**Hand-over after the visit to the garden hotel group**

They want a low sun lounger for lawns and terraces, with an adjustable backrest and loose cushions. It has no arms and no wheels, since two people carry it. Guests have broken the lightweight loungers they have now. They would place a standing order, and with our garden dealers I expect 300 a year. It is a premium product: it must look and feel good for years, and price comes second.

What they need:

- Footprint no more than 2.2 x 0.95 m. Lying surface at least 1.75 x 0.6 m, and no higher than 350 mm with the cushions on.
- Backrest flat, plus at least three raised positions, the steepest 55° or more. A guest raises it with one hand, with 50 N at most at the top edge.
- Cushions at least 60 mm thick. They must not slide off or blow away, and the covers must come off for washing.
- No more than 45 kg complete.
- It stays out in rain and sun from spring to autumn, and must not hold water.
- It will be tested to EN 581 at contract level: 2,000 N on the seat, 1,180 N on the raised backrest in any position, and no tipping with 600 N on either end.
- They add a 1,000 N knee anywhere on the lying surface, and dragging by one end with 300 N.
- Fingers: in any set position, no gap in the lying surface may measure 7 to 12 mm.
- It travels packed flat, and the buyer finishes it with simple hand tools.

Our side is as usual: a garden-furniture workshop with saws, planers, CNC routers, presses, a lathe, a spray booth and a sewing room. Outside we have suppliers for sheet metal, tube, castings, turned parts, moulded plastics, coatings, foam, cloth and fasteners.

# The design

**What the loads ask for**

The hardest case is the raised backrest. With 1,180 N at the middle of its cushion, about 368 mm from the hinge in the lowest position, the moment is 1,180 x 0.368 = 434 N m. The 1,000 N knee sizes whatever spans the width. The 2,000 N sitter sizes the long sides, and dragging sizes the leg joints.

**Teak, and what it weighs**

Coated aluminium would be lighter, but it gets hot in the sun and a chipped coat can't be renewed by the owner. Teak lasts outdoors, and can be sanded and oiled again. At about 650 kg/m³ it makes the 45 kg limit tight. Metal fittings are stainless steel or brass.

**A backrest sunk into the platform**

The platform is 2,000 x 850 mm with its top at 240 mm, so a 75 mm cushion brings the lying surface to 315 mm. A backrest laid on top of the frame would stand its full 36 mm depth above the seat, and the seat would have to be packed up to match. So the head end is an open bay, 734 mm wide, and the backrest lies in it flush.

The side rails are 58 x 50 mm. Taking the whole sitter between legs 1,646 mm apart, each sees 1,000 x 1,646 / 4 = 412 N m, about 19 MPa at a slat mortise. Teak breaks at about 95 MPa.

Twelve seat slats, 65 x 20 mm, leave 20 mm gaps for rain. A knee gives 1,000 x 734 / 4 / 4,333 = 42 MPa. The backrest's slats are 68 x 18 mm over 626 mm and reach 43 MPa. Two cross rails of full depth, at the hinge and mid-seat, tie the sides together.

**Holding the backrest up**

A ratchet hinge with teeth 30 mm from its axis would carry 217 / 0.03 = 7,200 N a side. A strut pivoted 278 mm up the backrest has a lever of about 180 mm in the lowest position, so it carries 434 / 0.18 = 2,400 N, or 1,200 N an arm. At 63° the cushion sits higher and the moment is 511 N m, but the lever is about 257 mm, so the force drops to 2,000 N.

The strut's foot needs a rack. Notches 20 mm deep in the side rails would raise the bending stress there (50/30)² = 2.8 times. Slats across the bay can also carry the backrest when it is flat, so their edges are the rack: eight slats, 56 x 12 mm, with 22 mm gaps. The foot's toe drops into a gap and bears on the slat on its head side, with about 8 mm of flat face or more below the contact. Load seats it harder, and no spring or latch is needed.

Four gaps give 21, 38, 51 and 63°. The toe's sloping back rides over the next slat when the backrest is lifted. A lip on each arm lies over the bearing slat, so the foot can't sink between the slats. To lower the backrest, the user lifts it a little and swings the strut clear with the other hand.

The arms are 30 mm wide and 14 mm deep at the thinnest part of the shank. Over 348 mm they would buckle at about 5,600 N, against 1,200 N.

**The first slat is different**

In the lowest position the strut bears on the head slat, which lies beyond the leg and has nothing beneath it. The thrust slopes 19°, so 780 N of it points down. With the load spread over the foot's 618 mm, a plain 12 mm slat would see 62 MPa from that and 39 MPa from the thrust toward the head, about 100 MPa together. A rib, 32 x 14 mm, cuts the first figure to 20. Two screws hang each end from the rail above.

**Pivots that don't show**

Through-bolts would put heads on the outer faces. Instead, ISO 7379 shoulder screws go in from inside, into brass sockets glued in blind holes. Each socket's flange is also the spacer. The 12 mm shoulder bends at 1,200 x 16.3 / 170 = 115 MPa in the strut's pivots. In the backrest's it is 950 x 26.3 / 170 = 147 MPa; A2-70 yields at 450.

The backrest's lower rail reaches toward the seat and is rounded about the pivot like the stiles. A straight edge 18 mm from the cross rail when flat would come within about 11 mm of it at 21°, where a finger can be caught. The round one leaves 26 - 23 = 3 mm in every raised position and, with its lower edge eased, 26 - 21 = 5 mm when flat. A groove under the rail takes the bolt heads, so that its edge keeps the full 16 mm.

**Where the movements end**

Flat, rubber bumpers under the stiles rest on the second bay slat, directly above the leg. A 25 mm gap behind the top rail takes the fingers. At 97.5° the backrest meets the cross rail, so it can't be thrown over onto the seat. Heels on the strut arms end its swing at 117°. The steepest position needs about 111°, and a fifth gap would need about 128°.

**Panel legs that bolt on**

Four 60 mm posts would save about 5 kg, but each would need a stiff joint in two directions. Two full-width panels, 40 mm thick, are stiff sideways by themselves. Lengthwise, two stretchers of 30 x 44 mm join them, and also lie under the cross rails and most bay slats. With the backrest up, a guest may kneel on an open bay slat. At 490 mm apart the stretchers would let it reach about 91 MPa, so they stand 245 mm apart: 1,000 x 245 / 4 / 1,344 = 46 MPa. Dragging gives 300 x 0.19 = 57 N m, or 14 N m at each stretcher end. With the bolt 19 mm from the shoulder's nearer edge, that pulls it with 750 N.

Each panel is two edge-glued boards, 110 and 72 mm high, on nylon glides that keep the wood off wet ground. With solid panels the lounger would weigh 45.8 kg, so a cut-out of 600 x 40 mm in the foot of each takes away 2 x 600 x 40 x 40 mm³ of teak, or 1.25 kg. Flat steel brackets join the legs to M8 inserts in the side rails. With 12 bolts out, everything packs flat.

**Cushions that fold with the back**

Open-cell foam lets rain run through. The seat and back cushions are joined by a cloth strip at their top seams. That fold lies above the hinge, so the back cushion slides about 100 mm along the backrest between flat and 63°, and its belt slides with it. Four ties hold the seat cushion to slats. Belt and ties close with hook-and-loop tape, and a 600 mm zip in each cover lets the foam out.

**Making 300 a year**

- Timber is planed, sawn and routed. Most mortises keep the cutter's round ends, and the tenons are rounded to suit. Square tenons get mortises with relieved corners. Edges are eased by 1.5 or 2 mm, and oil goes on after gluing.
- Brackets are laser-cut and tumbled; sockets are turned from bar. Neither needs tooling of its own.
- Cloth is cut flat and sewn with 10 mm allowances.
- Screws, bolts, washers, inserts, wooden dowels, cross dowels, glides, bumpers, zips, piping and hook-and-loop tape are bought.

**Order of assembly**

1. Glue the cross rails and slats into one side rail, add the other, then glue and peg the end rails.
2. Fit the head slat's screws, the inserts and the frame's sockets.
3. Glue up the backrest, with its sockets and bumpers, and the strut; bolt them together, and bolt the backrest into the frame.
4. Dowel and glue the leg boards, and fit plugs, brackets and glides. Sew and fill the cushions.
5. The buyer bolts the stretchers between the legs, bolts the leg frame under the platform, and ties the cushions on.

**Check against the brief**

- Footprint: met, 2,000 x 850 mm against 2,200 x 950.
- Lying surface: met, about 1,960 x 716 mm against 1,750 x 600, at 315 mm against 350.
- Positions: met, flat and four raised, the steepest 63°, against three and 55°.
- Lifting: to be tested. About 6 kg lifted near its middle, plus the cushion, comes to some 40 N.
- Cushions: met, 75 mm thick and 61 mm between the edge seams, against 60. Hold in wind, and drawing the 716 mm wide foam out through a 600 mm zip for washing, are to be tested.
- Mass: not shown. The estimate is 40.3 kg plus 4.3 kg of cushions, 44.6 kg against 45. The panel legs leave little to spare; to be weighed, since teak only 2% denser would bring it over 45 kg. More teak must come out of the panels before release.
- Seat, backrest and knee loads: the sums above hold, with at most 20 + 39 = 59 MPa against teak's 95, but leave out a knee near the top of the raised backrest, which gives about 550 N m in the lowest position, so 59 x 550 / 434 = 75 MPa in the head slat; to be tested.
- Dragging: not shown. The bolt's pull puts 750 / 137 = 5.5 MPa on the wood under its washer; what teak bears there, with the preload added, is to be worked out.
- Tipping: met. 600 N at the outer edge gives 106 N m, against about 300 N m from the frame's weight, which lies some 50 mm toward the head when the backrest is flat.
- Finger gaps: met, none measures 7 to 12 mm. The slot between backrest and cross rail is 5 mm when flat and 3 mm in the raised positions. The stiles' ends stand 6 mm from the end rail, their sides at most 5.3 mm from the side rails, and the slats' gaps are 17 mm or more.
- Rain: gaps and foam drain; to be tested.
- Sun and years of use: not shown. A weatherproof glue and light-fast cloth must still be named, and repeated loading tested.
- Lawns: to be tried; if the 30 mm glides sink in, they must be wider.
- Flat packing: met. The platform is 64 mm deep with the head slat's rib, and each leg panel 100 mm with its brackets; a 5 mm hex key and a screwdriver finish the job.
- Price: not costed.

Two weak spots remain open. A 66 mm opening is left between the last bay slat and the cross rail, under the cushions; a slat that clears the turning heels must be worked out. At 63° the back cushion stands about 140 mm past the top of the backrest; it must become that much shorter, which still leaves 1,820 mm of lying surface.

design.py (build123d, millimetres) builds the pieces and their assembly, and ends with product, the parts list, where each made piece names the folder of its shop programs. Its other words: bodies: what moves as one, the first standing still; joins: how the copies of a body hold; joints: a tree, each at 0 in the pose drawn; holds_by: the pair that keeps a setting, or hand, or load; stops: copies that meet at the end of a range; followers: pushed along until they touch; order: each copy with the way it comes from, and how far; show: about six seconds of the product at work; slings: cloth or cord fast to two bodies; seat: steadied by a rider; in_place: wound, tied or threaded where it sits; carries: the load of its use; yearly: how many are made in a year; spec: the ratings, loads, sizes and flows of such a product. Part 1 of 2:

FILE: design.py
"""Teak sun lounger: slatted platform on two panel legs, propped backrest, two piped cushions."""
from collections import namedtuple
from math import acos, atan2, cos, degrees, hypot, pi, radians, sin, sqrt, tan

from build123d import *


# A tenon: width, thickness, length, and its offset from the middle of the section
Tenon = namedtuple("Tenon", "w t length y z")
FIT, GLUE_ROOM = 0.2, 1  # a mortise is so much wider and deeper than its tenon
RELIEF_D, RELIEF_IN = 8, 2.5  # bores that clear the corners of a square tenon
EASE, END_EASE = 2, 1.5

# Platform
LENGTH, WIDTH, HEIGHT = 2000, 850, 240
RAIL_W, RAIL_H = 58, 50
INNER_L, INNER_W, UNDERSIDE = LENGTH - 2 * RAIL_W, WIDTH - 2 * RAIL_W, HEIGHT - RAIL_H
RAIL_X, RAIL_Y, RAIL_Z = (LENGTH - RAIL_W) / 2, (WIDTH - RAIL_W) / 2, HEIGHT - RAIL_H / 2
RAIL_TENON = Tenon(38, 16, 40, 4, 0)
DOWEL_D, DOWEL_L, DOWEL_HOLE, PEG_AT = 8, 40, 8.1, 16  # corner pegs and leg dowels

SEAT_START, SEAT_GAPS, SEAT_SLAT_W, SEAT_SLAT_T = -252, 14, 65, 20
SEAT_PITCH = (INNER_L / 2 - SEAT_START) / SEAT_GAPS
SEAT_X = [SEAT_START + SEAT_SLAT_W / 2 + k * SEAT_PITCH for k in range(SEAT_GAPS)]
CROSS_RAIL_X = SEAT_X[::SEAT_GAPS // 2]  # at the hinge and mid-seat
SEAT_SLAT_X, SEAT_SLAT_Z = [x for x in SEAT_X if x not in CROSS_RAIL_X], HEIGHT - SEAT_SLAT_T / 2
SEAT_TENON, CROSS_TENON = Tenon(55, 10, 20, 0, -3), Tenon(55, 16, 35, 0, 0)

BAY_SLATS, BAY_SLAT_W, BAY_SLAT_T, BAY_GAP = 8, 56, 12, 22  # the gaps are the strut's rack
BAY_X = [-INNER_L / 2 + BAY_GAP + BAY_SLAT_W / 2 + k * (BAY_SLAT_W + BAY_GAP) for k in range(BAY_SLATS)]
BAY_SLAT_Z, BAY_FLOOR = UNDERSIDE + BAY_SLAT_T / 2, UNDERSIDE + BAY_SLAT_T
BAY_TENON = Tenon(48, 7, 16, 0, 2)
RIB_W, RIB_H = 32, 14  # under the first slat, which lies beyond the stretchers
HEAD_TENON = BAY_TENON._replace(length=24, z=BAY_TENON.z + RIB_H / 2)
HEAD_SCREWS = [(x, (INNER_W + HEAD_TENON.length) / 2) for x in (-12, 12)]  # they hang that slat's tenons from the rail above

# Leg frame
LEG_X, LEG_T, UPPER_H, LOWER_H = 823, 40, 110, 72
LEG_SEAM = UNDERSIDE - UPPER_H
FOOT_CUT_L, FOOT_CUT_H, FOOT_CUT_R = 600, 40, 15  # the cut-out in each panel's foot, which saves weight
LEG_DOWEL_X = (-330, 0, 330)
PLUG_D, PLUG_L, PLUG_HOLE, PLUG_IN = 10, 10, 10.1, 20
STRETCHER_W, STRETCHER_H, STRETCHER_Y = 30, 44, 122.5  # they part the bay slats' span into three
STRETCHER_L = 2 * LEG_X - LEG_T
STRETCHER_TENON = Tenon(20, 30, 28, 0, -3)  # dry, drawn home by a bolt through the leg into a cross dowel
STRETCHER_BOLT_L, WASHER_D, WASHER_T, BARREL_D, BARREL_L, BARREL_HOLE, BARREL_IN = 80, 16, 1.6, 12, 30, 12.1, 28
STRETCHER_BORE = STRETCHER_BOLT_L - LEG_T + STRETCHER_TENON.length + 2
BARREL_X, BARREL_DEPTH = STRETCHER_L / 2 - BARREL_IN, (STRETCHER_H + BARREL_L) / 2 + STRETCHER_TENON.z
BRACKET_L, BRACKET_W, BRACKET_TAIL, BRACKET_T, BRACKET_R = 100, 30, 80, 3, 4
BRACKET_BOLT_Y, BRACKET_SCREW_X, BOLT_D, BOLT_L, BOLT_HOLE = 35, (-10, -62), 8, 16, 9
RECESS = (RAIL_Y - BRACKET_TAIL - 1, RAIL_Y + BRACKET_W / 2 + 1)  # for the bracket
SCREW_D, SCREW_L, SCREW_HOLE, SCREW_HEAD, PILOT, PILOT_L = 4, 40, 4.5, 8.4, 2.8, 38
SCREW_SINK = SCREW_HEAD / 2 - SCREW_D
GLIDE_D, GLIDE_H, GLIDE_SINK = 30, LEG_SEAM - LOWER_H, 2
INSERT_D, INSERT_L, INSERT_HOLE, INSERT_DEPTH = 14, 30, 10.5, 32  # deep-threaded screw-in inserts for the M8 leg bolts

# Pivots: an ISO 7379 shoulder screw, put in from inside, is drawn tight in a brass socket whose flange is the spacer
SHOULDER_D, THREAD_D, THREAD_PITCH, THREAD_L, BACK_BOLT_L, STRUT_BOLT_L, PIVOT_HOLE = 12, 10, 1.5, 16, 80, 60, 12.5
SOCKET_D, SOCKET_L, SOCKET_HOLE, SOCKET_BORE, SOCKET_SEAT, FLANGE_D, FLANGE_T, CHAMFER = 16, 42, 16.1, 12.1, 24.5, 24, 2.7, 0.5
SIDE_PLAY = 1.3  # at each flange: room for the wood's scatter and swelling
SIDE_GAP = FLANGE_T + SIDE_PLAY

# Backrest: x runs from its pivot toward the head, z toward the sitter
PIVOT_X, PIVOT_DROP = -278, 23
PIVOT_Z = HEIGHT - PIVOT_DROP
STILE_L, STILE_W, STILE_H = 658, 50, 36
STILE_Y = INNER_W / 2 - SIDE_GAP - STILE_W / 2
BUMPER_D, BUMPER_T, BUMPER_X = 25, HEIGHT - STILE_H - BAY_FLOOR, PIVOT_X + LEG_X  # flat, the backrest lies on them right above the leg
BACK_SPAN = 2 * STILE_Y - STILE_W
STRUT_AT, STRUT_RISE, EYE_BELOW, EYE_ABOVE = 278, 2, 15, 16  # the strut's pivot, and the wider gap between two slats in which its eyes turn
BACK_START, LOWER_RAIL_W, BACK_RAIL_W, BACK_RAIL_T, HAND_GAP = -25, 107, 90, 16, 25  # the lower rail's width is before rounding; the top rail stands back, so that a hand fits between it and the end rail
GRIP_W, GRIP_H = 20, 4  # a rebate under the top rail's outer edge for the fingers, and a groove under the lower rail for the bolts' heads
BACK_RAIL_X = (BACK_START + LOWER_RAIL_W / 2, PIVOT_X + INNER_L / 2 - HAND_GAP - BACK_RAIL_W / 2)
BACK_SLAT_W, BACK_SLAT_T, BACK_PITCH = 68, 18, 85
BACK_SLAT_X = sorted(STRUT_AT + s * (gap + BACK_SLAT_W / 2 + k * BACK_PITCH) for s, gap, count in ((-1, EYE_BELOW, 2), (1, EYE_ABOVE, 3)) for k in range(count))
BACK_SLAT_Z, BACK_RAIL_Z = PIVOT_DROP - BACK_SLAT_T / 2, PIVOT_DROP - BACK_RAIL_T / 2
BACK_TENON, BACK_RAIL_TENON = Tenon(58, 9, 25, 0, -3), Tenon(60, 8, 25, 10, -3)
LOWER_RAIL_TENON = BACK_RAIL_TENON._replace(y=BACK_RAIL_TENON.y + (LOWER_RAIL_W - BACK_RAIL_W) / 2)

# Strut: x runs from its pivot to its foot, whose toe drops into a gap of the rack until the lip lies on the slat that it bears on
STRUT_L, STRUT_T, STRUT_TOP, ARM_W, CROSSBAR_W, EYE_R, BLEND = 348, 18, 2, 30, 40, 15, 6
TOE_W, TOE_H, TOE_ANGLE = 10, 4, 30
LIP_Z, LIP_L, LIP_ANGLE, LIP_ROOT = -4.5, 11, 50, 3  # the lip slopes up over the slat, so the foot can't dive into the gap and slides home
HEEL_L, HEEL_ANGLE = 10, 6  # under the eye: it ends the strut's swing well short of the fifth gap
TOE_Z, NECK_Z, TOE_RAMP = STRUT_TOP - STRUT_T, STRUT_TOP - STRUT_T + TOE_H, TOE_H / tan(radians(TOE_ANGLE))
ARM_Y = BACK_SPAN / 2 - SIDE_GAP - ARM_W / 2
CROSSBAR_X, CROSSBAR_Z, CROSSBAR_L = STRUT_L - CROSSBAR_W / 2, STRUT_TOP - STRUT_T / 2, 2 * ARM_Y - ARM_W
CROSSBAR_TENON = Tenon(24, 6, ARM_W, 4, TOE_H / 2)  # right through the arm

# Cushions
SEAT_PAD_L, BACK_PAD_L, PAD_W, PAD_T, PAD_CORNER = 1230, 722, 716, 75, 28
SEAT_PAD_X = 377
CROWN, CROWN_R, CLOTH, PIPING_D = 7, 35, 1, 5
CROWN_W = sqrt(CROWN_R**2 - (CROWN_R - CROWN) ** 2)
ALLOWANCE, TAPE_R = 10, 1  # each seam lies inside the band: its own allowance, the piping's flange, then the panel's allowance
BAND_H, BAND_LAP, HEM_T = PAD_T - 2 * CROWN, 2 * ALLOWANCE, 2 * (TAPE_R + CLOTH)
BAND_FACE, HEM_L = BAND_H - HEM_T, ALLOWANCE + HEM_T - pi * (TAPE_R + CLOTH / 2)
CLIPS, CLIP_R = 3, 12  # at each corner the band's allowance is clipped so many times, and the band bends there
BEVEL_W, BEVEL_ANGLE = 20, 30  # on the foam
BEVEL_H = BEVEL_W * tan(radians(BEVEL_ANGLE))
ZIP_L, ZIP_W, ZIP_TAPE = 600, 8, 30  # in the band at the fold
FOLD_W, FOLD_SLACK, FOLD_GAP = 560, 30, 4  # the fold between the cushions, and its length from seam to seam
FOLD_LEG = ALLOWANCE + (FOLD_SLACK - pi * (FOLD_GAP + CLOTH) / 2) / 2
PATCH_L, PATCH_W = 50, 25  # strap and ties close with hook-and-loop patches
CLOSURE = 3 * CLOTH  # from one end to the other that laps it
STRAP_W, STRAP_X, STRAP_TAB = 30, 398, ALLOWANCE
STRAP_OUT, STRAP_IN = (STILE_Y + s * (STILE_W + CLOTH) / 2 for s in (1, -1))
STRAP_TOP, STRAP_LOW, STRAP_MID = CROWN - (PIPING_D + CLOTH) / 2, -STILE_H - CLOTH / 2, -BACK_SLAT_T - CLOTH / 2
STRAP_SIDE = [(STRAP_OUT - STRAP_TAB, STRAP_TOP), (STRAP_OUT, STRAP_TOP), (STRAP_OUT, STRAP_LOW), (STRAP_IN, STRAP_LOW), (STRAP_IN, STRAP_MID)]
STRAP_PATH = [*STRAP_SIDE, (-PATCH_L, STRAP_MID)]
TAIL_PATH = [*STRAP_SIDE, (2 * PATCH_L, STRAP_MID), (1.5 * PATCH_L, STRAP_MID - CLOSURE), (-PATCH_L, STRAP_MID - CLOSURE)]
TIE_W, TIE_X, TIE_Y = 25, (SEAT_SLAT_X[0], SEAT_SLAT_X[-1]), 325
TIE_SIDE, TIE_LOW, TIE_END = (SEAT_SLAT_W + CLOTH) / 2, -SEAT_SLAT_T - CLOTH / 2, PATCH_L / 2 + 2
TIE_PATH = [(-TIE_END, TIE_LOW), (TIE_SIDE, TIE_LOW), (TIE_SIDE, 0), (-TIE_SIDE, 0), (-TIE_SIDE, TIE_LOW - CLOSURE), (TIE_END, TIE_LOW - CLOSURE)]


def propped(slat):
    """Backrest angle, and the strut's angle to it, with the toe in the gap after this bay slat: it sinks to the lip, or until the neck lies on the next slat."""
    edge_x, edge_z = BAY_X[slat] + BAY_SLAT_W / 2 - EASE, BAY_FLOOR - EASE
    low, high = 0, radians(60)
    while high - low > 1e-7:
        slope = (low + high) / 2
        along, across = STRUT_L + EASE, min(LIP_Z, NECK_Z - EASE + (BAY_GAP + 2 * EASE) * sin(slope))
        x = PIVOT_X - (edge_x + along * cos(slope) + across * sin(slope))
        z = edge_z + along * sin(slope) - across * cos(slope) - PIVOT_Z
        low, high = (slope, high) if hypot(x, z) < hypot(STRUT_AT, STRUT_RISE) else (low, slope)
    back = degrees(atan2(z, x) - atan2(STRUT_RISE, STRUT_AT))
    return back, back + degrees(slope)


def swing(face, x, z):
    """How far a face turns, that lies level at this height above its pivot, until it meets an eased edge at x, z."""
    return 90 - degrees(atan2(z, x) - acos((face + EASE) / hypot(x, z)))


BACK_ANGLE, STRUT_ANGLE = propped(1)
TOP_ANGLE = swing(PIVOT_DROP, SEAT_START - PIVOT_X + EASE, PIVOT_DROP - EASE)  # the backrest's face meets the cross rail
OPEN_ANGLE = swing(EYE_R, EYE_BELOW + EASE, STRUT_RISE - (PIVOT_DROP - BACK_SLAT_T + EASE)) - HEEL_ANGLE  # the arms' heels meet the slat below their eyes

# Mortises as (x, z, tenon), in the piece's own frame
RAIL_MORTISES = ([(x, BAY_SLAT_Z - RAIL_Z + BAY_TENON.z, BAY_TENON if k else HEAD_TENON) for k, x in enumerate(BAY_X)]
                 + [(x, SEAT_SLAT_Z - RAIL_Z + SEAT_TENON.z, SEAT_TENON) for x in SEAT_SLAT_X]
                 + [(x, CROSS_TENON.z, CROSS_TENON) for x in CROSS_RAIL_X])
STILE_MORTISES = ([(x, BACK_SLAT_Z + BACK_TENON.z, BACK_TENON) for x in BACK_SLAT_X]
                  + [(x + s * tenon.y, BACK_RAIL_Z + tenon.z, tenon) for x, s, tenon in zip(BACK_RAIL_X, (1, -1), (LOWER_RAIL_TENON, BACK_RAIL_TENON))])
ARM_MORTISES = [(CROSSBAR_X - CROSSBAR_TENON.y, CROSSBAR_Z + CROSSBAR_TENON.z, CROSSBAR_TENON)]
END_MORTISES = [(s * (RAIL_Y - RAIL_TENON.y), 0, RAIL_TENON) for s in (-1, 1)]
LEG_MORTISES = [(s * STRETCHER_Y, UPPER_H - STRETCHER_H / 2 + STRETCHER_TENON.z, STRETCHER_TENON) for s in (-1, 1)]
RAIL_INSERT_X = [a * LEG_X + b * BRACKET_BOLT_Y for a in (-1, 1) for b in (-1, 1)]
LEG_SCREW_X = [s * (RAIL_Y + x) for s in (-1, 1) for x in BRACKET_SCREW_X]
ON_FLOOR, HANGING = (Align.CENTER, Align.CENTER, Align.MIN), (Align.CENTER, Align.CENTER, Align.MAX)


def planed(start, end, w, t, z=0):
    """A planed length along x, with eased edges."""
    with BuildPart() as bar:
        with BuildSketch(Plane.YZ.offset(start)), Locations((0, z)):
            RectangleRounded(w, t, EASE)
        extrude(amount=end - start)
    return bar.part


def tenoned(span, w, t, tenon, square=False):
    """A planed length with a tenon at each end."""
    with BuildPart() as member:
        add(planed(-span / 2, span / 2, w, t))
        with BuildSketch(Plane.YZ), Locations((tenon.y, tenon.z)):
            (Rectangle if square else SlotOverall)(tenon.w, tenon.t)
        extrude(amount=span / 2 + tenon.length, both=True)
    return member.part


def mortises(places, face, square=False):
    """What is cut from the face at y = face: round-ended, or square with relieved corners."""
    with BuildPart() as cuts:
        for x, z, tenon in places:
            with BuildSketch(Plane.XZ.offset(-face)), Locations((x, z)):
                (Rectangle if square else SlotOverall)(tenon.w + FIT, tenon.t + FIT)
                if square:
                    with GridLocations(tenon.w - 2 * RELIEF_IN, tenon.t - 2 * RELIEF_IN, 2, 2):
                        Circle(RELIEF_D / 2)
            extrude(amount=tenon.length + GLUE_ROOM, dir=(0, -face, 0))
    return cuts.part


def bores(points, along, d, depth):
    with BuildPart() as cuts:
        with Locations(*[Plane(p, z_dir=along) for p in points]):
            Cylinder(d / 2, depth, align=ON_FLOOR)
    return cuts.part


def sunk_bores(points, along, d, depth):
    """Holes for countersunk screws."""
    with BuildPart() as cuts:
        with Locations(*[Plane(p, z_dir=along) for p in points]):
            Cylinder(d / 2, depth, align=ON_FLOOR)
            Cone(SCREW_HEAD / 2, d / 2, (SCREW_HEAD - d) / 2, align=ON_FLOOR)
    return cuts.part


def make_side_rail(hand):
    """Its inner face looks toward hand * y."""
    tenon = RAIL_TENON._replace(y=hand * RAIL_TENON.y)
    with BuildPart() as rail:
        add(tenoned(INNER_L, RAIL_W, RAIL_H, tenon, square=True))
        add(mortises(RAIL_MORTISES, hand * RAIL_W / 2), mode=Mode.SUBTRACT)
        add(bores([(PIVOT_X, hand * RAIL_W / 2, PIVOT_Z - RAIL_Z)], (0, -hand, 0), SOCKET_HOLE, SOCKET_L + GLUE_ROOM), mode=Mode.SUBTRACT)
        add(sunk_bores([(BAY_X[0] + x, hand * (RAIL_Y - y), -RAIL_H / 2) for x, y in HEAD_SCREWS], (0, 0, 1), PILOT, PILOT_L), mode=Mode.SUBTRACT)
        add(bores([(x, 0, -RAIL_H / 2) for x in RAIL_INSERT_X], (0, 0, 1), INSERT_HOLE, INSERT_DEPTH), mode=Mode.SUBTRACT)
        add(bores([(s * (INNER_L / 2 + PEG_AT), tenon.y, -RAIL_H / 2) for s in (-1, 1)], (0, 0, 1), DOWEL_HOLE, RAIL_H), mode=Mode.SUBTRACT)
    return rail.part


def make_end_rail():
    with BuildPart() as rail:
        add(planed(-WIDTH / 2, WIDTH / 2, RAIL_W, RAIL_H))
        fillet(rail.faces().filter_by(Axis.X).edges(), END_EASE)
        add(mortises(END_MORTISES, RAIL_W / 2, square=True), mode=Mode.SUBTRACT)
        add(bores([(x, RAIL_W / 2 - PEG_AT, -RAIL_H / 2) for x, _, _ in END_MORTISES], (0, 0, 1), DOWEL_HOLE, DOWEL_L + GLUE_ROOM), mode=Mode.SUBTRACT)
    return rail.part


def make_cross_rail():
    return tenoned(INNER_W, SEAT_SLAT_W, RAIL_H, CROSS_TENON)


def make_seat_slat():
    return tenoned(INNER_W, SEAT_SLAT_W, SEAT_SLAT_T, SEAT_TENON)


def make_bay_slat():
    return tenoned(INNER_W, BAY_SLAT_W, BAY_SLAT_T, BAY_TENON)


def make_head_slat():
    """Deep stock, rebated so that its catching edge is as thin as the other slats."""
    with BuildPart() as slat:
        add(tenoned(INNER_W, BAY_SLAT_W, BAY_SLAT_T + RIB_H, HEAD_TENON))
        with Locations((0, BAY_SLAT_W / 2 - RIB_W, -(BAY_SLAT_T + RIB_H) / 2)):
            Box(INNER_W, BAY_SLAT_W, RIB_H, align=(Align.CENTER, Align.MAX, Align.MIN), mode=Mode.SUBTRACT)
        add(bores([(s * y, x, 0) for s in (-1, 1) for x, y in HEAD_SCREWS], (0, 0, 1), SCREW_HOLE, RIB_H), mode=Mode.SUBTRACT)
    return slat.part


def make_stretcher():
    with BuildPart() as stretcher:
        add(tenoned(STRETCHER_L, STRETCHER_W, STRETCHER_H, STRETCHER_TENON, square=True))
        for s in (-1, 1):
            add(bores([(s * (STRETCHER_L / 2 + STRETCHER_TENON.length), 0, STRETCHER_TENON.z)], (-s, 0, 0), BOLT_HOLE, STRETCHER_BORE), mode=Mode.SUBTRACT)
            add(bores([(s * BARREL_X, 0, -STRETCHER_H / 2)], (0, 0, 1), BARREL_HOLE, BARREL_DEPTH), mode=Mode.SUBTRACT)
    return stretcher.part


def leg_board(height, cut=0):
    """A board that stands on its glue edge, with dowel holes there and a plug hole in one end; its free edge may have a cut-out."""
    with BuildPart() as board:
        Box(WIDTH, LEG_T, height, align=ON_FLOOR)
        if cut:
            with BuildSketch(Plane.XZ), Locations((0, height)):
                RectangleRounded(FOOT_CUT_L, 2 * cut, FOOT_CUT_R)
            extrude(amount=LEG_T, both=True, mode=Mode.SUBTRACT)
        fillet([e for e in board.faces().filter_by(Axis.Y).edges() if e.center().Z > 0], EASE)
        add(bores([(x, 0, 0) for x in LEG_DOWEL_X], (0, 0, 1), DOWEL_HOLE, DOWEL_L / 2 + GLUE_ROOM), mode=Mode.SUBTRACT)
        add(bores([(WIDTH / 2, 0, height - PLUG_IN)], (-1, 0, 0), PLUG_HOLE, PLUG_L), mode=Mode.SUBTRACT)
    return board.part


def make_upper_leg_board():
    with BuildPart() as board:
        add(leg_board(UPPER_H))
        with Locations(*[(s * sum(RECESS) / 2, 0, UPPER_H - BRACKET_T) for s in (-1, 1)]):
            Box(RECESS[1] - RECESS[0], LEG_T, BRACKET_T, align=ON_FLOOR, mode=Mode.SUBTRACT)
        add(mortises(LEG_MORTISES, LEG_T / 2, square=True), mode=Mode.SUBTRACT)
        add(bores([(x, -LEG_T / 2, z) for x, z, _ in LEG_MORTISES], (0, 1, 0), BOLT_HOLE, LEG_T), mode=Mode.SUBTRACT)
        add(bores([(x, 0, UPPER_H - BRACKET_T) for x in LEG_SCREW_X], (0, 0, -1), PILOT, PILOT_L), mode=Mode.SUBTRACT)
    return board.part


def make_lower_leg_board():
    with BuildPart() as board:
        add(leg_board(LOWER_H, FOOT_CUT_H))
        add(bores([(s * RAIL_Y, 0, LOWER_H) for s in (-1, 1)], (0, 0, -1), PILOT, PILOT_L), mode=Mode.SUBTRACT)
    return board.part


def make_plug():
    with BuildPart() as plug:
        Cylinder(PLUG_D / 2, PLUG_L, align=ON_FLOOR)
    return plug.part

def make_leg_bracket():
    """A flat T: its tail is screwed to the leg, its wings are bolted under the side rail."""
    with BuildPart() as bracket:
        with BuildSketch() as outline:
            Rectangle(BRACKET_W, BRACKET_L)
            Rectangle(BRACKET_TAIL, BRACKET_W, align=(Align.MAX, Align.CENTER))
            fillet(outline.vertices(), BRACKET_R)
            with GridLocations(0, 2 * BRACKET_BOLT_Y, 1, 2):
                Circle(BOLT_HOLE / 2, mode=Mode.SUBTRACT)
        extrude(amount=BRACKET_T)
        with Locations(*[(x, 0, BRACKET_T) for x in BRACKET_SCREW_X]):
            CounterSinkHole(SCREW_HOLE / 2, SCREW_HEAD / 2, counter_sink_angle=90)
    return bracket.part


def make_stile(hand):
    """Its inner face looks toward hand * y; the heel is round about the pivot."""
    inner = hand * STILE_W / 2
    with BuildPart() as stile:
        add(planed(-PIVOT_DROP, STILE_L, STILE_W, STILE_H, PIVOT_DROP - STILE_H / 2))
        fillet(stile.faces().sort_by(Axis.X)[-1].edges(), END_EASE)
        with BuildSketch(Plane.XZ):
            Rectangle(STILE_H, 2 * STILE_H, align=(Align.MAX, Align.CENTER))
            Circle(PIVOT_DROP, mode=Mode.SUBTRACT)
            Circle(PIVOT_HOLE / 2)
        extrude(amount=STILE_W, both=True, mode=Mode.SUBTRACT)
        add(mortises(STILE_MORTISES, inner), mode=Mode.SUBTRACT)
        add(bores([(STRUT_AT, inner, STRUT_RISE)], (0, -hand, 0), SOCKET_HOLE, SOCKET_L + GLUE_ROOM), mode=Mode.SUBTRACT)
    return stile.part

def make_pivot_socket():
    """Its flange lies on the wood at z = 0. The screw's shoulder is borne by the plain bore, and seats on the step."""
    with BuildPart() as socket:
        Cylinder(FLANGE_D / 2, FLANGE_T, align=ON_FLOOR)
        Cylinder(SOCKET_D / 2, SOCKET_L, align=HANGING)
        chamfer(socket.faces().sort_by(Axis.Z)[0].edges(), CHAMFER)
        with Locations((0, 0, FLANGE_T)):
            CounterBoreHole(THREAD_D / 2, SOCKET_BORE / 2, FLANGE_T + SOCKET_SEAT)
        chamfer(socket.faces().sort_by(Axis.Z)[-1].inner_wires()[0].edges(), CHAMFER)
    return socket.part


def make_lower_rail():
    """The edge toward the seat is round about the pivot, like the stiles' heels; the groove clears the bolts' heads."""
    with BuildPart() as rail:
        add(tenoned(BACK_SPAN, LOWER_RAIL_W, BACK_RAIL_T, LOWER_RAIL_TENON))
        with BuildSketch(Plane.YZ), Locations((-BACK_RAIL_X[0], -BACK_RAIL_Z)):
            Rectangle(STILE_H, 2 * STILE_H, align=(Align.MAX, Align.CENTER))
            Circle(PIVOT_DROP, mode=Mode.SUBTRACT)
            Rectangle(GRIP_W, 2 * (PIVOT_DROP - BACK_RAIL_T + GRIP_H))
        extrude(amount=BACK_SPAN, both=True, mode=Mode.SUBTRACT)
        fillet(rail.edges().filter_by(Axis.X).group_by(Axis.Y)[0].sort_by(Axis.Z)[0], EASE)
    return rail.part


def make_top_rail():
    with BuildPart() as rail:
        add(tenoned(BACK_SPAN, BACK_RAIL_W, BACK_RAIL_T, BACK_RAIL_TENON))
        with Locations((0, -BACK_RAIL_W / 2, -BACK_RAIL_T / 2)):
            Box(BACK_SPAN, GRIP_W, GRIP_H, align=(Align.CENTER, Align.MIN, Align.MIN), mode=Mode.SUBTRACT)
        fillet(rail.edges().filter_by(Axis.X).group_by(Axis.Y)[0].sort_by(Axis.Z)[0], EASE)
    return rail.part


def make_back_slat():
    return tenoned(BACK_SPAN, BACK_SLAT_W, BACK_SLAT_T, BACK_TENON)


def arm_outline():
    """A round eye with its heel, a shank that tapers to the neck, and the foot with its toe and lip."""
    toe = STRUT_L - TOE_W
    heel = [Vector(x, -EYE_R).rotate(Axis.Z, -HEEL_ANGLE) for x in (0, HEEL_L)]
    root = (STRUT_L, LIP_Z + LIP_ROOT * tan(radians(90 - LIP_ANGLE) / 2))
    tip = (STRUT_L + LIP_L, root[1] + LIP_L * tan(radians(LIP_ANGLE)))
    with BuildSketch() as outline:
        with BuildLine():
            shank = Polyline(*heel, (STRUT_L - CROSSBAR_W, NECK_Z), (toe - TOE_RAMP, NECK_Z), (toe, TOE_Z), (STRUT_L, TOE_Z),
                             root, tip, (toe, STRUT_TOP), (sqrt(EYE_R**2 - STRUT_TOP**2), STRUT_TOP))
            ThreePointArc(shank @ 1, (-EYE_R, 0), shank @ 0)
        make_face()
        for corner, radius in ((shank @ 1, BLEND), ((toe - TOE_RAMP, NECK_Z), BLEND), ((STRUT_L, TOE_Z), EASE), (root, LIP_ROOT), (tip, EASE), ((toe, STRUT_TOP), BLEND)):
            fillet(outline.vertices().sort_by_distance(corner)[0], radius)
    return outline.face()


def make_strut_arm():
    with BuildPart() as arm:
        with BuildSketch(Plane.XZ):
            add(arm_outline())
        extrude(amount=ARM_W / 2, both=True)
        fillet(arm.faces().filter_by(Axis.Y).edges(), END_EASE)
        add(bores([(0, -ARM_W / 2, 0)], (0, 1, 0), PIVOT_HOLE, ARM_W), mode=Mode.SUBTRACT)
        add(mortises(ARM_MORTISES, ARM_W / 2), mode=Mode.SUBTRACT)
    return arm.part


def make_crossbar():
    """Rebated behind the toe, whose sloping back rides over the slats as the backrest is raised."""
    toe, low = TOE_W - CROSSBAR_W / 2, -STRUT_T / 2
    with BuildPart() as bar:
        add(tenoned(CROSSBAR_L, CROSSBAR_W, STRUT_T, CROSSBAR_TENON))
        with BuildSketch(Plane.YZ):
            Polygon((toe, low), (CROSSBAR_W, low), (CROSSBAR_W, low + TOE_H), (toe + TOE_RAMP, low + TOE_H), align=None)
        extrude(amount=CROSSBAR_L, both=True, mode=Mode.SUBTRACT)
        fillet(bar.edges().filter_by(Axis.X).group_by(Axis.Y)[-1].sort_by(Axis.Z)[0], EASE)
    return bar.part


def pad_outline(length, grow):
    return RectangleRounded(length + 2 * grow, PAD_W + 2 * grow, PAD_CORNER + grow)


def pad(length, inset):
    """A cushion's shape, so far under the face of its panels: straight sides, and a crown that rises from each seam."""
    with BuildPart() as shape:
        with BuildSketch(Plane.XY.offset(inset)):
            pad_outline(length, CROWN_R - CROWN_W - inset)
        extrude(amount=PAD_T - 2 * inset)
        fillet(shape.faces().filter_by(Axis.Z).edges(), CROWN_R - inset)
        with BuildSketch():
            pad_outline(length, -HEM_T - inset)
        extrude(amount=PAD_T, mode=Mode.INTERSECT)
    return shape.part


def make_foam(length):
    """A slab with bevelled edges, which fills the band; the seams press into it."""
    with BuildPart() as foam:
        with BuildSketch(Plane.XY.offset(PAD_T / 2)):
            pad_outline(length, 0)
        extrude(amount=PAD_T / 2 - CLOTH - BEVEL_H)
        extrude(foam.faces().sort_by(Axis.Z)[-1], amount=BEVEL_H, taper=90 - BEVEL_ANGLE)
        mirror(about=Plane.XY.offset(PAD_T / 2))
    return foam.part


def make_panel(length):
    """Top or bottom of a cover; its seam allowance is turned down inside the band."""
    with BuildPart() as panel:
        add(pad(length, 0))
        add(pad(length, CLOTH), mode=Mode.SUBTRACT)
        split(bisect_by=Plane.XY.offset(PAD_T - CROWN - ALLOWANCE))
    return panel.part


def band_path(length):
    """The band's middle in plan: once round from the middle of the far side, then inside its own start for the lap."""
    x, y, far, step = length / 2 - PAD_CORNER, PAD_W / 2 - PAD_CORNER, (PAD_W + CLOTH) / 2, radians(90 / CLIPS)
    r, lap = (PAD_CORNER + CLOTH / 2) / cos(step / 2), far - HEM_T / 2 + CLOTH / 2
    corners = [(u * x - r * sin(a), v * y + r * cos(a)) for n, (u, v) in enumerate(((-1, 1), (-1, -1), (1, -1), (1, 1)))
               for a in [(n * CLIPS + k + 0.5) * step for k in range(CLIPS)]]
    return [(0, far), *corners, (ALLOWANCE, far), (CLOTH, lap), (-BAND_LAP, lap)]


def make_band(length):
    """The cover's side: its allowances are turned in along both edges, and the zip's opening is at the -x end."""
    with BuildPart() as band:
        with BuildLine(Plane.XY.offset(PAD_T / 2)) as middle:
            FilletPolyline(*band_path(length), radius=CLIP_R + CLOTH / 2)
        sides = middle.wire().order_edges().filter_by(GeomType.LINE)
        starts = [Plane(side @ 0, x_dir=(0, 0, 1), z_dir=side % 0) for side in sides]
        with BuildSketch(starts[0]):
            Rectangle(BAND_FACE, CLOTH)
        sweep()
        for side, start in zip(sides[:-2], starts):
            with BuildSketch(start), Locations((0, (CLOTH - HEM_T) / 2)):
                SlotOverall(BAND_H, HEM_T)
                SlotOverall(BAND_H - 2 * CLOTH, 2 * TAPE_R, mode=Mode.SUBTRACT)
                Rectangle(BAND_H - 2 * HEM_L, HEM_T, mode=Mode.SUBTRACT)
            extrude(amount=side.length)
        with Locations((-length / 2, 0, PAD_T / 2)):
            Box(4 * CLOTH, ZIP_L, ZIP_W, mode=Mode.SUBTRACT)
    return band.part


def make_piping(length):
    """A covered cord, whose flange passes over the band's edge and down into the seam."""
    with BuildSketch() as seam:
        pad_outline(length, 0)
    cord = CLOTH + PIPING_D / 2
    with BuildPart() as piping:
        with BuildSketch(Plane.YZ), Locations((PAD_W / 2, 0)):
            Polygon((cord, 0), (cord, CLOTH), (-HEM_T, CLOTH), (-HEM_T, -ALLOWANCE), (CLOTH - HEM_T, -ALLOWANCE), (CLOTH - HEM_T, 0), align=None)
            with Locations((cord, 0)):
                Circle(PIPING_D / 2)
        sweep(path=seam.wire())
    return piping.part


def make_zip():
    """The chain fills the band's opening, and the tapes are sewn behind it."""
    with BuildPart() as zipper:
        Box(CLOTH, ZIP_L, ZIP_W, align=(Align.MAX, Align.CENTER, Align.CENTER))
        Box(CLOTH, ZIP_L + 2 * ALLOWANCE, ZIP_TAPE, align=(Align.MIN, Align.CENTER, Align.CENTER))
    return zipper.part


def tape(path, width):
    """A strip of cloth whose middle follows the path (x, z), bent tightly at its corners."""
    with BuildPart() as strip:
        with BuildLine(Plane.XZ) as middle:
            FilletPolyline(*path, radius=TAPE_R + CLOTH / 2)
        with BuildSketch(Plane(middle.wire() @ 0, x_dir=(0, 1, 0), z_dir=middle.wire() % 0)):
            Rectangle(width, CLOTH)
        sweep()
    return strip.part


def make_back_strap():
    """Half of a belt behind the backrest, which passes in front of the folded strut; the cushion slides with it."""
    return tape(STRAP_PATH, STRAP_W)


def make_strap_tail():
    """The belt's other half, which laps over the first."""
    return tape(TAIL_PATH, STRAP_W)


def make_seat_tie():
    """Its middle is sewn under the cushion; its ends pass round a slat and lap below it."""
    return tape(TIE_PATH, TIE_W)


def make_fold_strip():
    with BuildPart() as strip:
        with BuildSketch(Plane.XZ):
            SlotCenterToCenter(2 * FOLD_LEG, FOLD_GAP + 2 * CLOTH, rotation=90)
            SlotCenterToCenter(2 * FOLD_LEG, FOLD_GAP, rotation=90, mode=Mode.SUBTRACT)
        extrude(amount=FOLD_W / 2, both=True)
        split(bisect_by=Plane.XY, keep=Keep.BOTTOM)
    return strip.part


def make_patch():
    """Hook tape and loop tape."""
    with BuildPart() as patch:
        Box(PATCH_L, PATCH_W, CLOTH)
    return patch.part


def make_ring(outside, bore, length):
    """Inserts and washers."""
    with BuildPart() as ring:
        Cylinder(outside / 2, length, align=ON_FLOOR)
        Hole(bore / 2)
    return ring.part


def make_cross_dowel():
    """The slot in its end shows which way its thread runs."""
    with BuildPart() as barrel:
        Cylinder(BARREL_D / 2, BARREL_L)
        Cylinder(BOLT_D / 2, BARREL_D, rotation=(0, 90, 0), mode=Mode.SUBTRACT)
        with Locations((0, 0, -BARREL_L / 2)):
            Box(BARREL_D, 1.5, 2, align=ON_FLOOR, mode=Mode.SUBTRACT)
    return barrel.part


def make_dowel():
    with BuildPart() as dowel:
        Cylinder(DOWEL_D / 2, DOWEL_L, align=ON_FLOOR)
        chamfer(dowel.edges().filter_by(GeomType.CIRCLE), 1)
    return dowel.part


def make_glide():
    with BuildPart() as glide:
        Cylinder(GLIDE_D / 2, GLIDE_H, align=ON_FLOOR)
        fillet(glide.edges().sort_by(Axis.Z)[-1], 3)
        Hole(SCREW_HOLE / 2)
        with Locations((0, 0, GLIDE_H - GLIDE_SINK)):
            CounterSinkHole(SCREW_HOLE / 2, SCREW_D, counter_sink_angle=90)
    return glide.part


def make_bumper():
    with BuildPart() as bumper:
        Cylinder(BUMPER_D / 2, BUMPER_T, align=HANGING)
    return bumper.part


def make_wood_screw(length):
    with BuildPart() as screw:
        with BuildSketch(Plane.XZ):
            r = SCREW_D / 2
            Polygon((0, 0), (0, -length), (r, 1.2 * SCREW_D - length), (r, -r), (SCREW_D, 0), align=None)
        revolve(axis=Axis.Z)
    return screw.part


def make_bolt(length):
    with BuildPart() as bolt:
        Cylinder(7, 4.4, align=ON_FLOOR)
        fillet(bolt.edges().sort_by(Axis.Z)[-1], 3.7)
        Cylinder(BOLT_D / 2, length, align=HANGING)
        with BuildSketch(Plane.XY.offset(4.4)):
            RegularPolygon(2.5, 6, major_radius=False)
        extrude(amount=-2.6, mode=Mode.SUBTRACT)
    return bolt.part


def make_shoulder_screw(length):
    """Its shoulder ends at z = 0."""
    with BuildPart() as screw:
        Cylinder(THREAD_D / 2, THREAD_L, align=HANGING)
        Cylinder(SHOULDER_D / 2, length, align=ON_FLOOR)
        with Locations((0, 0, length)):
            Cylinder(9, 9, align=ON_FLOOR)
        chamfer([screw.edges().sort_by(Axis.Z)[k] for k in (0, -1)], 0.8)
        with BuildSketch(screw.faces().sort_by(Axis.Z)[-1]):
            RegularPolygon(3, 6, major_radius=False)
        extrude(amount=-5, mode=Mode.SUBTRACT)
    return screw.part


SIDES = (-1, 1)
ACROSS, FLIP = Rot(0, 0, 90), Rot(180, 0, 0)
LEGS = [Pos(s * LEG_X, 0, LEG_SEAM) * Rot(0, 0, 90 * s) for s in SIDES]
BRACKETS = [leg * Rot(0, 0, a) * Pos(RAIL_Y, 0, UPPER_H - BRACKET_T) for leg in LEGS for a in (0, 180)]
GLIDES = [leg * FLIP * Pos(s * RAIL_Y, 0, LOWER_H) for leg in LEGS for s in SIDES]
BACK = Pos(PIVOT_X, 0, PIVOT_Z) * Rot(0, BACK_ANGLE, 0) * Rot(0, 0, 180)
STRUT_HINGE = BACK * Pos(STRUT_AT, 0, STRUT_RISE)
STRUT = STRUT_HINGE * Rot(0, STRUT_ANGLE, 0)
# Where each socket's flange lies on the wood, with z pointing inboard
BACK_PIVOTS = [Pos(PIVOT_X, s * INNER_W / 2, PIVOT_Z) * Rot(90 * s, 0, 0) for s in SIDES]
STRUT_PIVOTS = [STRUT_HINGE * Pos(0, -s * BACK_SPAN / 2, 0) * Rot(-90 * s, 0, 0) for s in SIDES]
LEG_BOLTS = [leg * Pos(x, -LEG_T / 2, z) * Rot(90, 0, 0) for leg in LEGS for x, z, _ in LEG_MORTISES]
SEAT_PAD = Pos(SEAT_PAD_X, 0, HEIGHT)
FOLD = SEAT_PAD * Pos(-SEAT_PAD_L / 2 - CLOTH - PIPING_D, 0, PAD_T - CROWN)  # where the two top pipings meet
BACK_PAD = BACK * Pos((BACK.inverse() * FOLD).position.X + BACK_PAD_L / 2 + CLOTH + PIPING_D, 0, PIVOT_DROP)
UNDER, SEAM = Pos(0, 0, PAD_T) * FLIP, Pos(0, 0, PAD_T - CROWN)
BELT, TIES = BACK * Pos(STRAP_X, 0, PIVOT_DROP) * ACROSS, [Pos(x, s * TIE_Y, HEIGHT) for x in TIE_X for s in SIDES]
CLOSURES = [*[at * Pos(0, 0, TIE_LOW) for at in TIES], BELT * Pos(0, 0, STRAP_MID)]

if __name__ == "__main__":
    end_rail, cross_rail, seat_slat, bay_slat = make_end_rail(), make_cross_rail(), make_seat_slat(), make_bay_slat()
    upper, lower, plug, stretcher = make_upper_leg_board(), make_lower_leg_board(), make_plug(), make_stretcher()
    bracket, glide, dowel, screw, bolt = make_leg_bracket(), make_glide(), make_dowel(), make_wood_screw(SCREW_L), make_bolt(BOLT_L)
    insert, washer, barrel, long_bolt = make_ring(INSERT_D, BOLT_D, INSERT_L), make_ring(WASHER_D, 8.4, WASHER_T), make_cross_dowel(), make_bolt(STRETCHER_BOLT_L)
    back_slat, arm, socket = make_back_slat(), make_strut_arm(), make_pivot_socket()
    back_bolt, strut_bolt = make_shoulder_screw(BACK_BOLT_L), make_shoulder_screw(STRUT_BOLT_L)
    seat_panel, seat_piping, back_panel, back_piping = make_panel(SEAT_PAD_L), make_piping(SEAT_PAD_L), make_panel(BACK_PAD_L), make_piping(BACK_PAD_L)
    zipper, tie, patch = make_zip(), make_seat_tie(), make_patch()
    assembly = Compound(children=[
        Pos(0, -RAIL_Y, RAIL_Z) * make_side_rail(1),  # Near side rail-1
        Pos(0, RAIL_Y, RAIL_Z) * make_side_rail(-1),  # Far side rail-1
        *[Pos(s * RAIL_X, 0, RAIL_Z) * Rot(0, 0, 90 * s) * end_rail for s in SIDES],  # End rail
        *[Pos(s * (INNER_L / 2 + PEG_AT), y, UNDERSIDE) * dowel for s in SIDES for y, _, _ in END_MORTISES],  # Peg
        *[Pos(x, 0, RAIL_Z) * ACROSS * cross_rail for x in CROSS_RAIL_X],  # Cross rail
        *[Pos(x, 0, SEAT_SLAT_Z) * ACROSS * seat_slat for x in SEAT_SLAT_X],  # Seat slat
        Pos(BAY_X[0], 0, BAY_SLAT_Z - RIB_H / 2) * ACROSS * make_head_slat(),  # Head slat-1
        *[Pos(BAY_X[0] + x, s * y, UNDERSIDE + SCREW_SINK) * FLIP * screw for s in SIDES for x, y in HEAD_SCREWS],  # Slat screw
        *[Pos(x, 0, BAY_SLAT_Z) * ACROSS * bay_slat for x in BAY_X[1:]],  # Bay slat
        *[leg * upper for leg in LEGS],  # Upper leg board
        *[leg * FLIP * lower for leg in LEGS],  # Lower leg board
        *[leg * Pos(x, 0, -DOWEL_L / 2) * dowel for leg in LEGS for x in LEG_DOWEL_X],  # Dowel
        *[leg * Pos(WIDTH / 2, 0, z) * Rot(0, -90, 0) * plug for leg in LEGS for z in (UPPER_H - PLUG_IN, PLUG_IN - LOWER_H)],  # Plug

        *[Pos(0, s * STRETCHER_Y, UNDERSIDE - STRETCHER_H / 2) * stretcher for s in SIDES],  # Stretcher
        *[at * washer for at in LEG_BOLTS],  # Stretcher washer
        *[at * Pos(0, 0, WASHER_T) * long_bolt for at in LEG_BOLTS],  # Stretcher bolt
        *[Pos((at * Pos(0, 0, -LEG_T - BARREL_IN)).position) * barrel for at in LEG_BOLTS],  # Cross dowel
        *[at * bracket for at in BRACKETS],  # Leg bracket
        *[at * Pos(x, 0, BRACKET_T - SCREW_SINK) * screw for at in BRACKETS for x in BRACKET_SCREW_X],  # Bracket screw
        *[at * Pos(0, s * BRACKET_BOLT_Y, BRACKET_T) * insert for at in BRACKETS for s in SIDES],  # Leg insert
        *[at * Pos(0, s * BRACKET_BOLT_Y, 0) * FLIP * bolt for at in BRACKETS for s in SIDES],  # Leg bolt
        *[at * glide for at in GLIDES],  # Glide
        *[at * Pos(0, 0, GLIDE_H - GLIDE_SINK) * screw for at in GLIDES],  # Glide screw
        BACK * Pos(0, STILE_Y, 0) * make_stile(-1),  # Near stile-1
        BACK * Pos(0, -STILE_Y, 0) * make_stile(1),  # Far stile-1
        BACK * Pos(BACK_RAIL_X[0], 0, BACK_RAIL_Z) * Rot(0, 0, -90) * make_lower_rail(),  # Lower rail-1
        BACK * Pos(BACK_RAIL_X[1], 0, BACK_RAIL_Z) * ACROSS * make_top_rail(),  # Top rail-1
        *[BACK * Pos(x, 0, BACK_SLAT_Z) * ACROSS * back_slat for x in BACK_SLAT_X],  # Back slat
        *[BACK * Pos(BUMPER_X, -s * STILE_Y, PIVOT_DROP - STILE_H) * make_bumper() for s in SIDES],  # Bumper
        *[at * socket for at in BACK_PIVOTS + STRUT_PIVOTS],  # Pivot socket
        *[at * Pos(0, 0, -SOCKET_SEAT) * back_bolt for at in BACK_PIVOTS],  # Back bolt
        *[at * Pos(0, 0, -SOCKET_SEAT) * strut_bolt for at in STRUT_PIVOTS],  # Strut bolt
        *[STRUT * Pos(0, -s * ARM_Y, 0) * arm for s in SIDES],  # Strut arm
        STRUT * Pos(CROSSBAR_X, 0, CROSSBAR_Z) * ACROSS * make_crossbar(),  # Crossbar-1
        SEAT_PAD * make_foam(SEAT_PAD_L),  # Seat foam-1
        *[SEAT_PAD * turn * seat_panel for turn in (UNDER, Pos())],  # Seat panel
        SEAT_PAD * make_band(SEAT_PAD_L),  # Seat band-1
        *[SEAT_PAD * turn * SEAM * seat_piping for turn in (UNDER, Pos())],  # Seat piping

        *[at * tie for at in TIES],  # Seat tie
        BACK_PAD * make_foam(BACK_PAD_L),  # Back foam-1
        *[BACK_PAD * turn * back_panel for turn in (UNDER, Pos())],  # Back panel
        BACK_PAD * UNDER * make_band(BACK_PAD_L),  # Back band-1
        *[BACK_PAD * turn * SEAM * back_piping for turn in (UNDER, Pos())],  # Back piping
        BELT * make_back_strap(),  # Back strap-1
        BELT * Rot(0, 0, 180) * make_strap_tail(),  # Strap tail-1
        *[at * Pos(0, 0, -CLOTH) * patch for at in CLOSURES],  # Hook tape
        *[at * Pos(0, 0, CLOTH - CLOSURE) * patch for at in CLOSURES],  # Loop tape
        FOLD * Pos(0, 0, -PIPING_D / 2) * make_fold_strip(),  # Fold strip-1
        *[at * Pos(-length / 2, 0, PAD_T / 2) * zipper for at, length in ((SEAT_PAD, SEAT_PAD_L), (BACK_PAD, BACK_PAD_L))],  # Zip
    ])


def copies(piece, count=2, first=1):
    return [f"{piece}-{k}" for k in range(first, first + count)]


def made(name, material, finish):
    return {"folder": name.lower().replace(" ", "_"), "material": material, "finish": finish}


def put(names, way, travel):
    return {"put": names, "from": list(way), "travel": travel}


def leg_steps(k):
    """Boards, dowels, plugs, brackets and glides of leg k."""
    return {"group": f"leg {k + 1}", "steps": [
        {"put": [f"Lower leg board-{k + 1}"]}, put(copies("Dowel", 3, 3 * k + 1), UP, 30), put([f"Upper leg board-{k + 1}"], UP, 30),
        put(copies("Plug", 2, 2 * k + 1), (0, SIDES[k], 0), 20), put(copies("Leg bracket", 2, 2 * k + 1), UP, 10),
        put(copies("Bracket screw", 4, 4 * k + 1), UP, 50), put(copies("Glide", 2, 2 * k + 1), DOWN, 10), put(copies("Glide screw", 2, 2 * k + 1), DOWN, 50)]}


def cushion_steps(name, zipper, up, inward):
    return {"group": f"{name} cushion", "steps": [
        {"put": [f"{name} band-1"]}, put([zipper], inward, 10), put([f"{name} piping-1"], -Vector(up), 20), put([f"{name} panel-1"], -Vector(up), 30),
        put([f"{name} foam-1"], up, 80), put([f"{name} piping-2"], up, 20), put([f"{name} panel-2"], up, 30)]}


UP, DOWN, NEAR, FAR = (0, 0, 1), (0, 0, -1), (0, -1, 0), (0, 1, 0)
BACK_UP, BACK_ALONG = Plane(BACK).z_dir, Plane(BACK).x_dir
SIDE_RAILS, STILES = ["Near side rail-1", "Far side rail-1"], ["Near stile-1", "Far stile-1"]
RACK = ["Head slat-1", *copies("Bay slat", BAY_SLATS - 1)]
CROSS_MEMBERS = copies("Cross rail") + copies("Seat slat", len(SEAT_SLAT_X)) + RACK
BACK_MEMBERS = ["Lower rail-1", "Top rail-1", *copies("Back slat", len(BACK_SLAT_X))]
BACK_CUSHION = ["Back foam-1", "Back band-1", "Zip-2", *copies("Back panel"), *copies("Back piping"), "Back strap-1", "Strap tail-1", "Hook tape-5", "Loop tape-5"]
TEAK = ["Near side rail", "Far side rail", "End rail", "Cross rail", "Seat slat", "Head slat", "Bay slat", "Upper leg board",
        "Lower leg board", "Plug", "Stretcher", "Near stile", "Far stile", "Lower rail", "Top rail", "Back slat", "Strut arm", "Crossbar"]
WHITE, STAINLESS = "white fabric", {"material": "stainless steel 304", "finish": "stainless steel"}
INSERT_ENDS = {"from": [0, 0, 0], "to": [0, 0, INSERT_L]}
BOLT_THREAD = {"male": False, "d": BOLT_D, "pitch": 1.25}
# The backrest lies flat, or stands at about 21, 38, 51 and 63 degrees
FLAT, STEEPEST, TOP = (angle - BACK_ANGLE for angle in (0, propped(3)[0], TOP_ANGLE))

product = {
    "name": "Teak sun lounger",
    "yearly": 300,
    "pieces": {
        **{name: made(name, "teak", "teak") for name in TEAK},
        "Leg bracket": made("Leg bracket", **STAINLESS),
        "Pivot socket": made("Pivot socket", "brass C360", "brass"),
        # The foam is the open-cell, quick-drying kind of about 30 kg/m3
        **{name: made(name, "foam", "white foam") for name in ("Seat foam", "Back foam")},
        **{name: made(name, "fabric", WHITE) for name in ("Seat panel", "Back panel", "Seat band", "Back band", "Seat tie", "Back strap", "Strap tail", "Fold strip")},
        **{name: {"bought": f"flanged piping cord {PIPING_D} mm", "material": "fabric", "finish": WHITE} for name in ("Seat piping", "Back piping")},
        **{name: {"bought": f"sew-on {name.lower()} {PATCH_W} x {PATCH_L}", "material": "fabric", "finish": WHITE} for name in ("Hook tape", "Loop tape")},
        "Zip": {"bought": f"coil zip no. 5, {ZIP_L} mm", "material": "fabric", "finish": WHITE},
        **{name: {"bought": f"fluted teak dowel {DOWEL_D} x {DOWEL_L}", "material": "teak", "finish": "teak"} for name in ("Peg", "Dowel")},
        **{f"{name} screw": {"bought": f"WOOD {SCREW_D}x{SCREW_L}", **STAINLESS} for name in ("Bracket", "Glide", "Slat")},
        **{name: {"bought": f"ISO7380 M{BOLT_D}x{length}", **STAINLESS} for name, length in (("Leg bolt", BOLT_L), ("Stretcher bolt", STRETCHER_BOLT_L))},
        "Stretcher washer": {"bought": f"ISO7089 M{BOLT_D}", **STAINLESS},
        "Cross dowel": {"bought": f"cross dowel M{BOLT_D}, {BARREL_D} x {BARREL_L}", "material": "brass", "finish": "brass",
                        "threads": [{**BOLT_THREAD, "from": [-BARREL_D / 2, 0, 0], "to": [BARREL_D / 2, 0, 0]}]},
        "Leg insert": {"bought": f"screw-in wood insert M{BOLT_D} x {INSERT_L}", "material": "brass", "finish": "brass",
                       "threads": [{"male": True, "d": INSERT_D, "pitch": -3, **INSERT_ENDS}, {**BOLT_THREAD, **INSERT_ENDS}]},
        **{name: {"bought": f"shoulder screw ISO 7379 {SHOULDER_D} x {length}, M{THREAD_D}, A2-70", **STAINLESS,
                  "threads": [{"male": True, "d": THREAD_D, "pitch": THREAD_PITCH, "from": [0, 0, 0], "to": [0, 0, -THREAD_L]}]}
           for name, length in (("Back bolt", BACK_BOLT_L), ("Strut bolt", STRUT_BOLT_L))},
        "Bumper": {"bought": f"FOOT {BUMPER_D}x{BUMPER_T}"},
        "Glide": {"bought": f"screw-on nylon glide {GLIDE_D} x {GLIDE_H}", "material": "PA6", "finish": "grey plastic"},
    },
    "bodies": {
        "frame": SIDE_RAILS,
        "backrest": [*STILES, *BACK_MEMBERS, *copies("Bumper"), *copies("Pivot socket", 2, 3), *copies("Strut bolt")],
        "back cushion": BACK_CUSHION,
        "strut": [*copies("Strut arm"), "Crossbar-1"],
    },
    "joins": [
        *[[m, rail, "glue"] for rail in SIDE_RAILS for m in CROSS_MEMBERS + copies("End rail")],
        *[[f"Peg-{k + 1}", rail, "glue"] for k in range(4) for rail in (f"End rail-{k // 2 + 1}", SIDE_RAILS[k % 2])],
        *[[f"Upper leg board-{k}", f"Lower leg board-{k}", "glue"] for k in (1, 2)],
        *[[f"{board} leg board-{k + 1}", m, "glue"] for k in (0, 1) for n, board in enumerate(("Upper", "Lower")) for m in (f"Plug-{2 * k + n + 1}", *copies("Dowel", 3, 3 * k + 1))],
        *[[m, stile, "glue"] for stile in STILES for m in BACK_MEMBERS],
        *[[m, stile, "glue"] for m, stile in zip(copies("Bumper"), STILES)],
        *[[m, seat, "glue"] for m, seat in zip(copies("Pivot socket", 4), SIDE_RAILS + STILES)],
        *[[m, "Crossbar-1", "glue"] for m in copies("Strut arm")],
        *[[f"{name} piping-{k}", m, "sew"] for name in ("Seat", "Back") for k in (1, 2) for m in (f"{name} band-1", f"{name} panel-{k}")],
        *[[*pair, "sew"] for name, zipper in zip(("Seat", "Back"), copies("Zip")) for pair in ((zipper, f"{name} band-1"), ("Fold strip-1", f"{name} piping-2"))],
        *[[m, "Seat panel-1", "sew"] for m in copies("Seat tie", 4)],
        *[[m, seam, "sew"] for m in ("Back strap-1", "Strap tail-1") for seam in ("Back piping-1", "Back panel-1")],
        *[[m, end, "sew"] for name, belt in (("Hook", "Back strap-1"), ("Loop", "Strap tail-1")) for m, end in zip(copies(f"{name} tape", 5), [*copies("Seat tie", 4), belt])],
        *[[m, f"Seat slat-{SEAT_SLAT_X.index(TIE_X[k // 2]) + 1}", "tie"] for k, m in enumerate(copies("Seat tie", 4))],
    ],
    "joints": [
        {"name": "back", "type": "hinge", "on": "frame", "moves": "backrest", "at": [PIVOT_X, 0, PIVOT_Z], "axis": [0, 1, 0],
         "range": [FLAT, TOP], "holds_by": ["Crossbar-1", "Bay slat-1"]},  # in each position the crossbar catches on another slat
        {"name": "prop", "type": "hinge", "on": "backrest", "moves": "strut", "at": list(STRUT_HINGE.position), "axis": [0, -1, 0],
         "range": [-STRUT_ANGLE, OPEN_ANGLE - STRUT_ANGLE]},
        # The cushion lies loose in its belt, and only its fold limits the travel
        {"name": "cushion", "type": "slide", "on": "backrest", "moves": "back cushion", "at": list(BACK_PAD.position), "axis": list(BACK_ALONG), "range": [-66, 90]},
    ],
    # Raising drags the strut from gap to gap; to lower, a hand lifts the crossbar over the slats
    # Near flat it is the fold that draws the back cushion along, not its weight
    "followers": [{"joint": "prop", "between": ["Strut arm-1", *RACK], "toward": 1},
                  {"joint": "cushion", "between": ["Back piping-2", "Seat piping-2", "Seat band-1", "Seat panel-2"], "toward": -1}],
    "slings": [["Fold strip-1", "frame", "back cushion"]],
    "stops": [{"joint": "back", "at": FLAT, "between": ["Bumper-1", "Bay slat-1"]},
              {"joint": "back", "at": TOP, "between": ["Lower rail-1", "Cross rail-1"]},
              {"joint": "prop", "at": OPEN_ANGLE - STRUT_ANGLE, "between": ["Strut arm-1", "Back slat-2"]}],
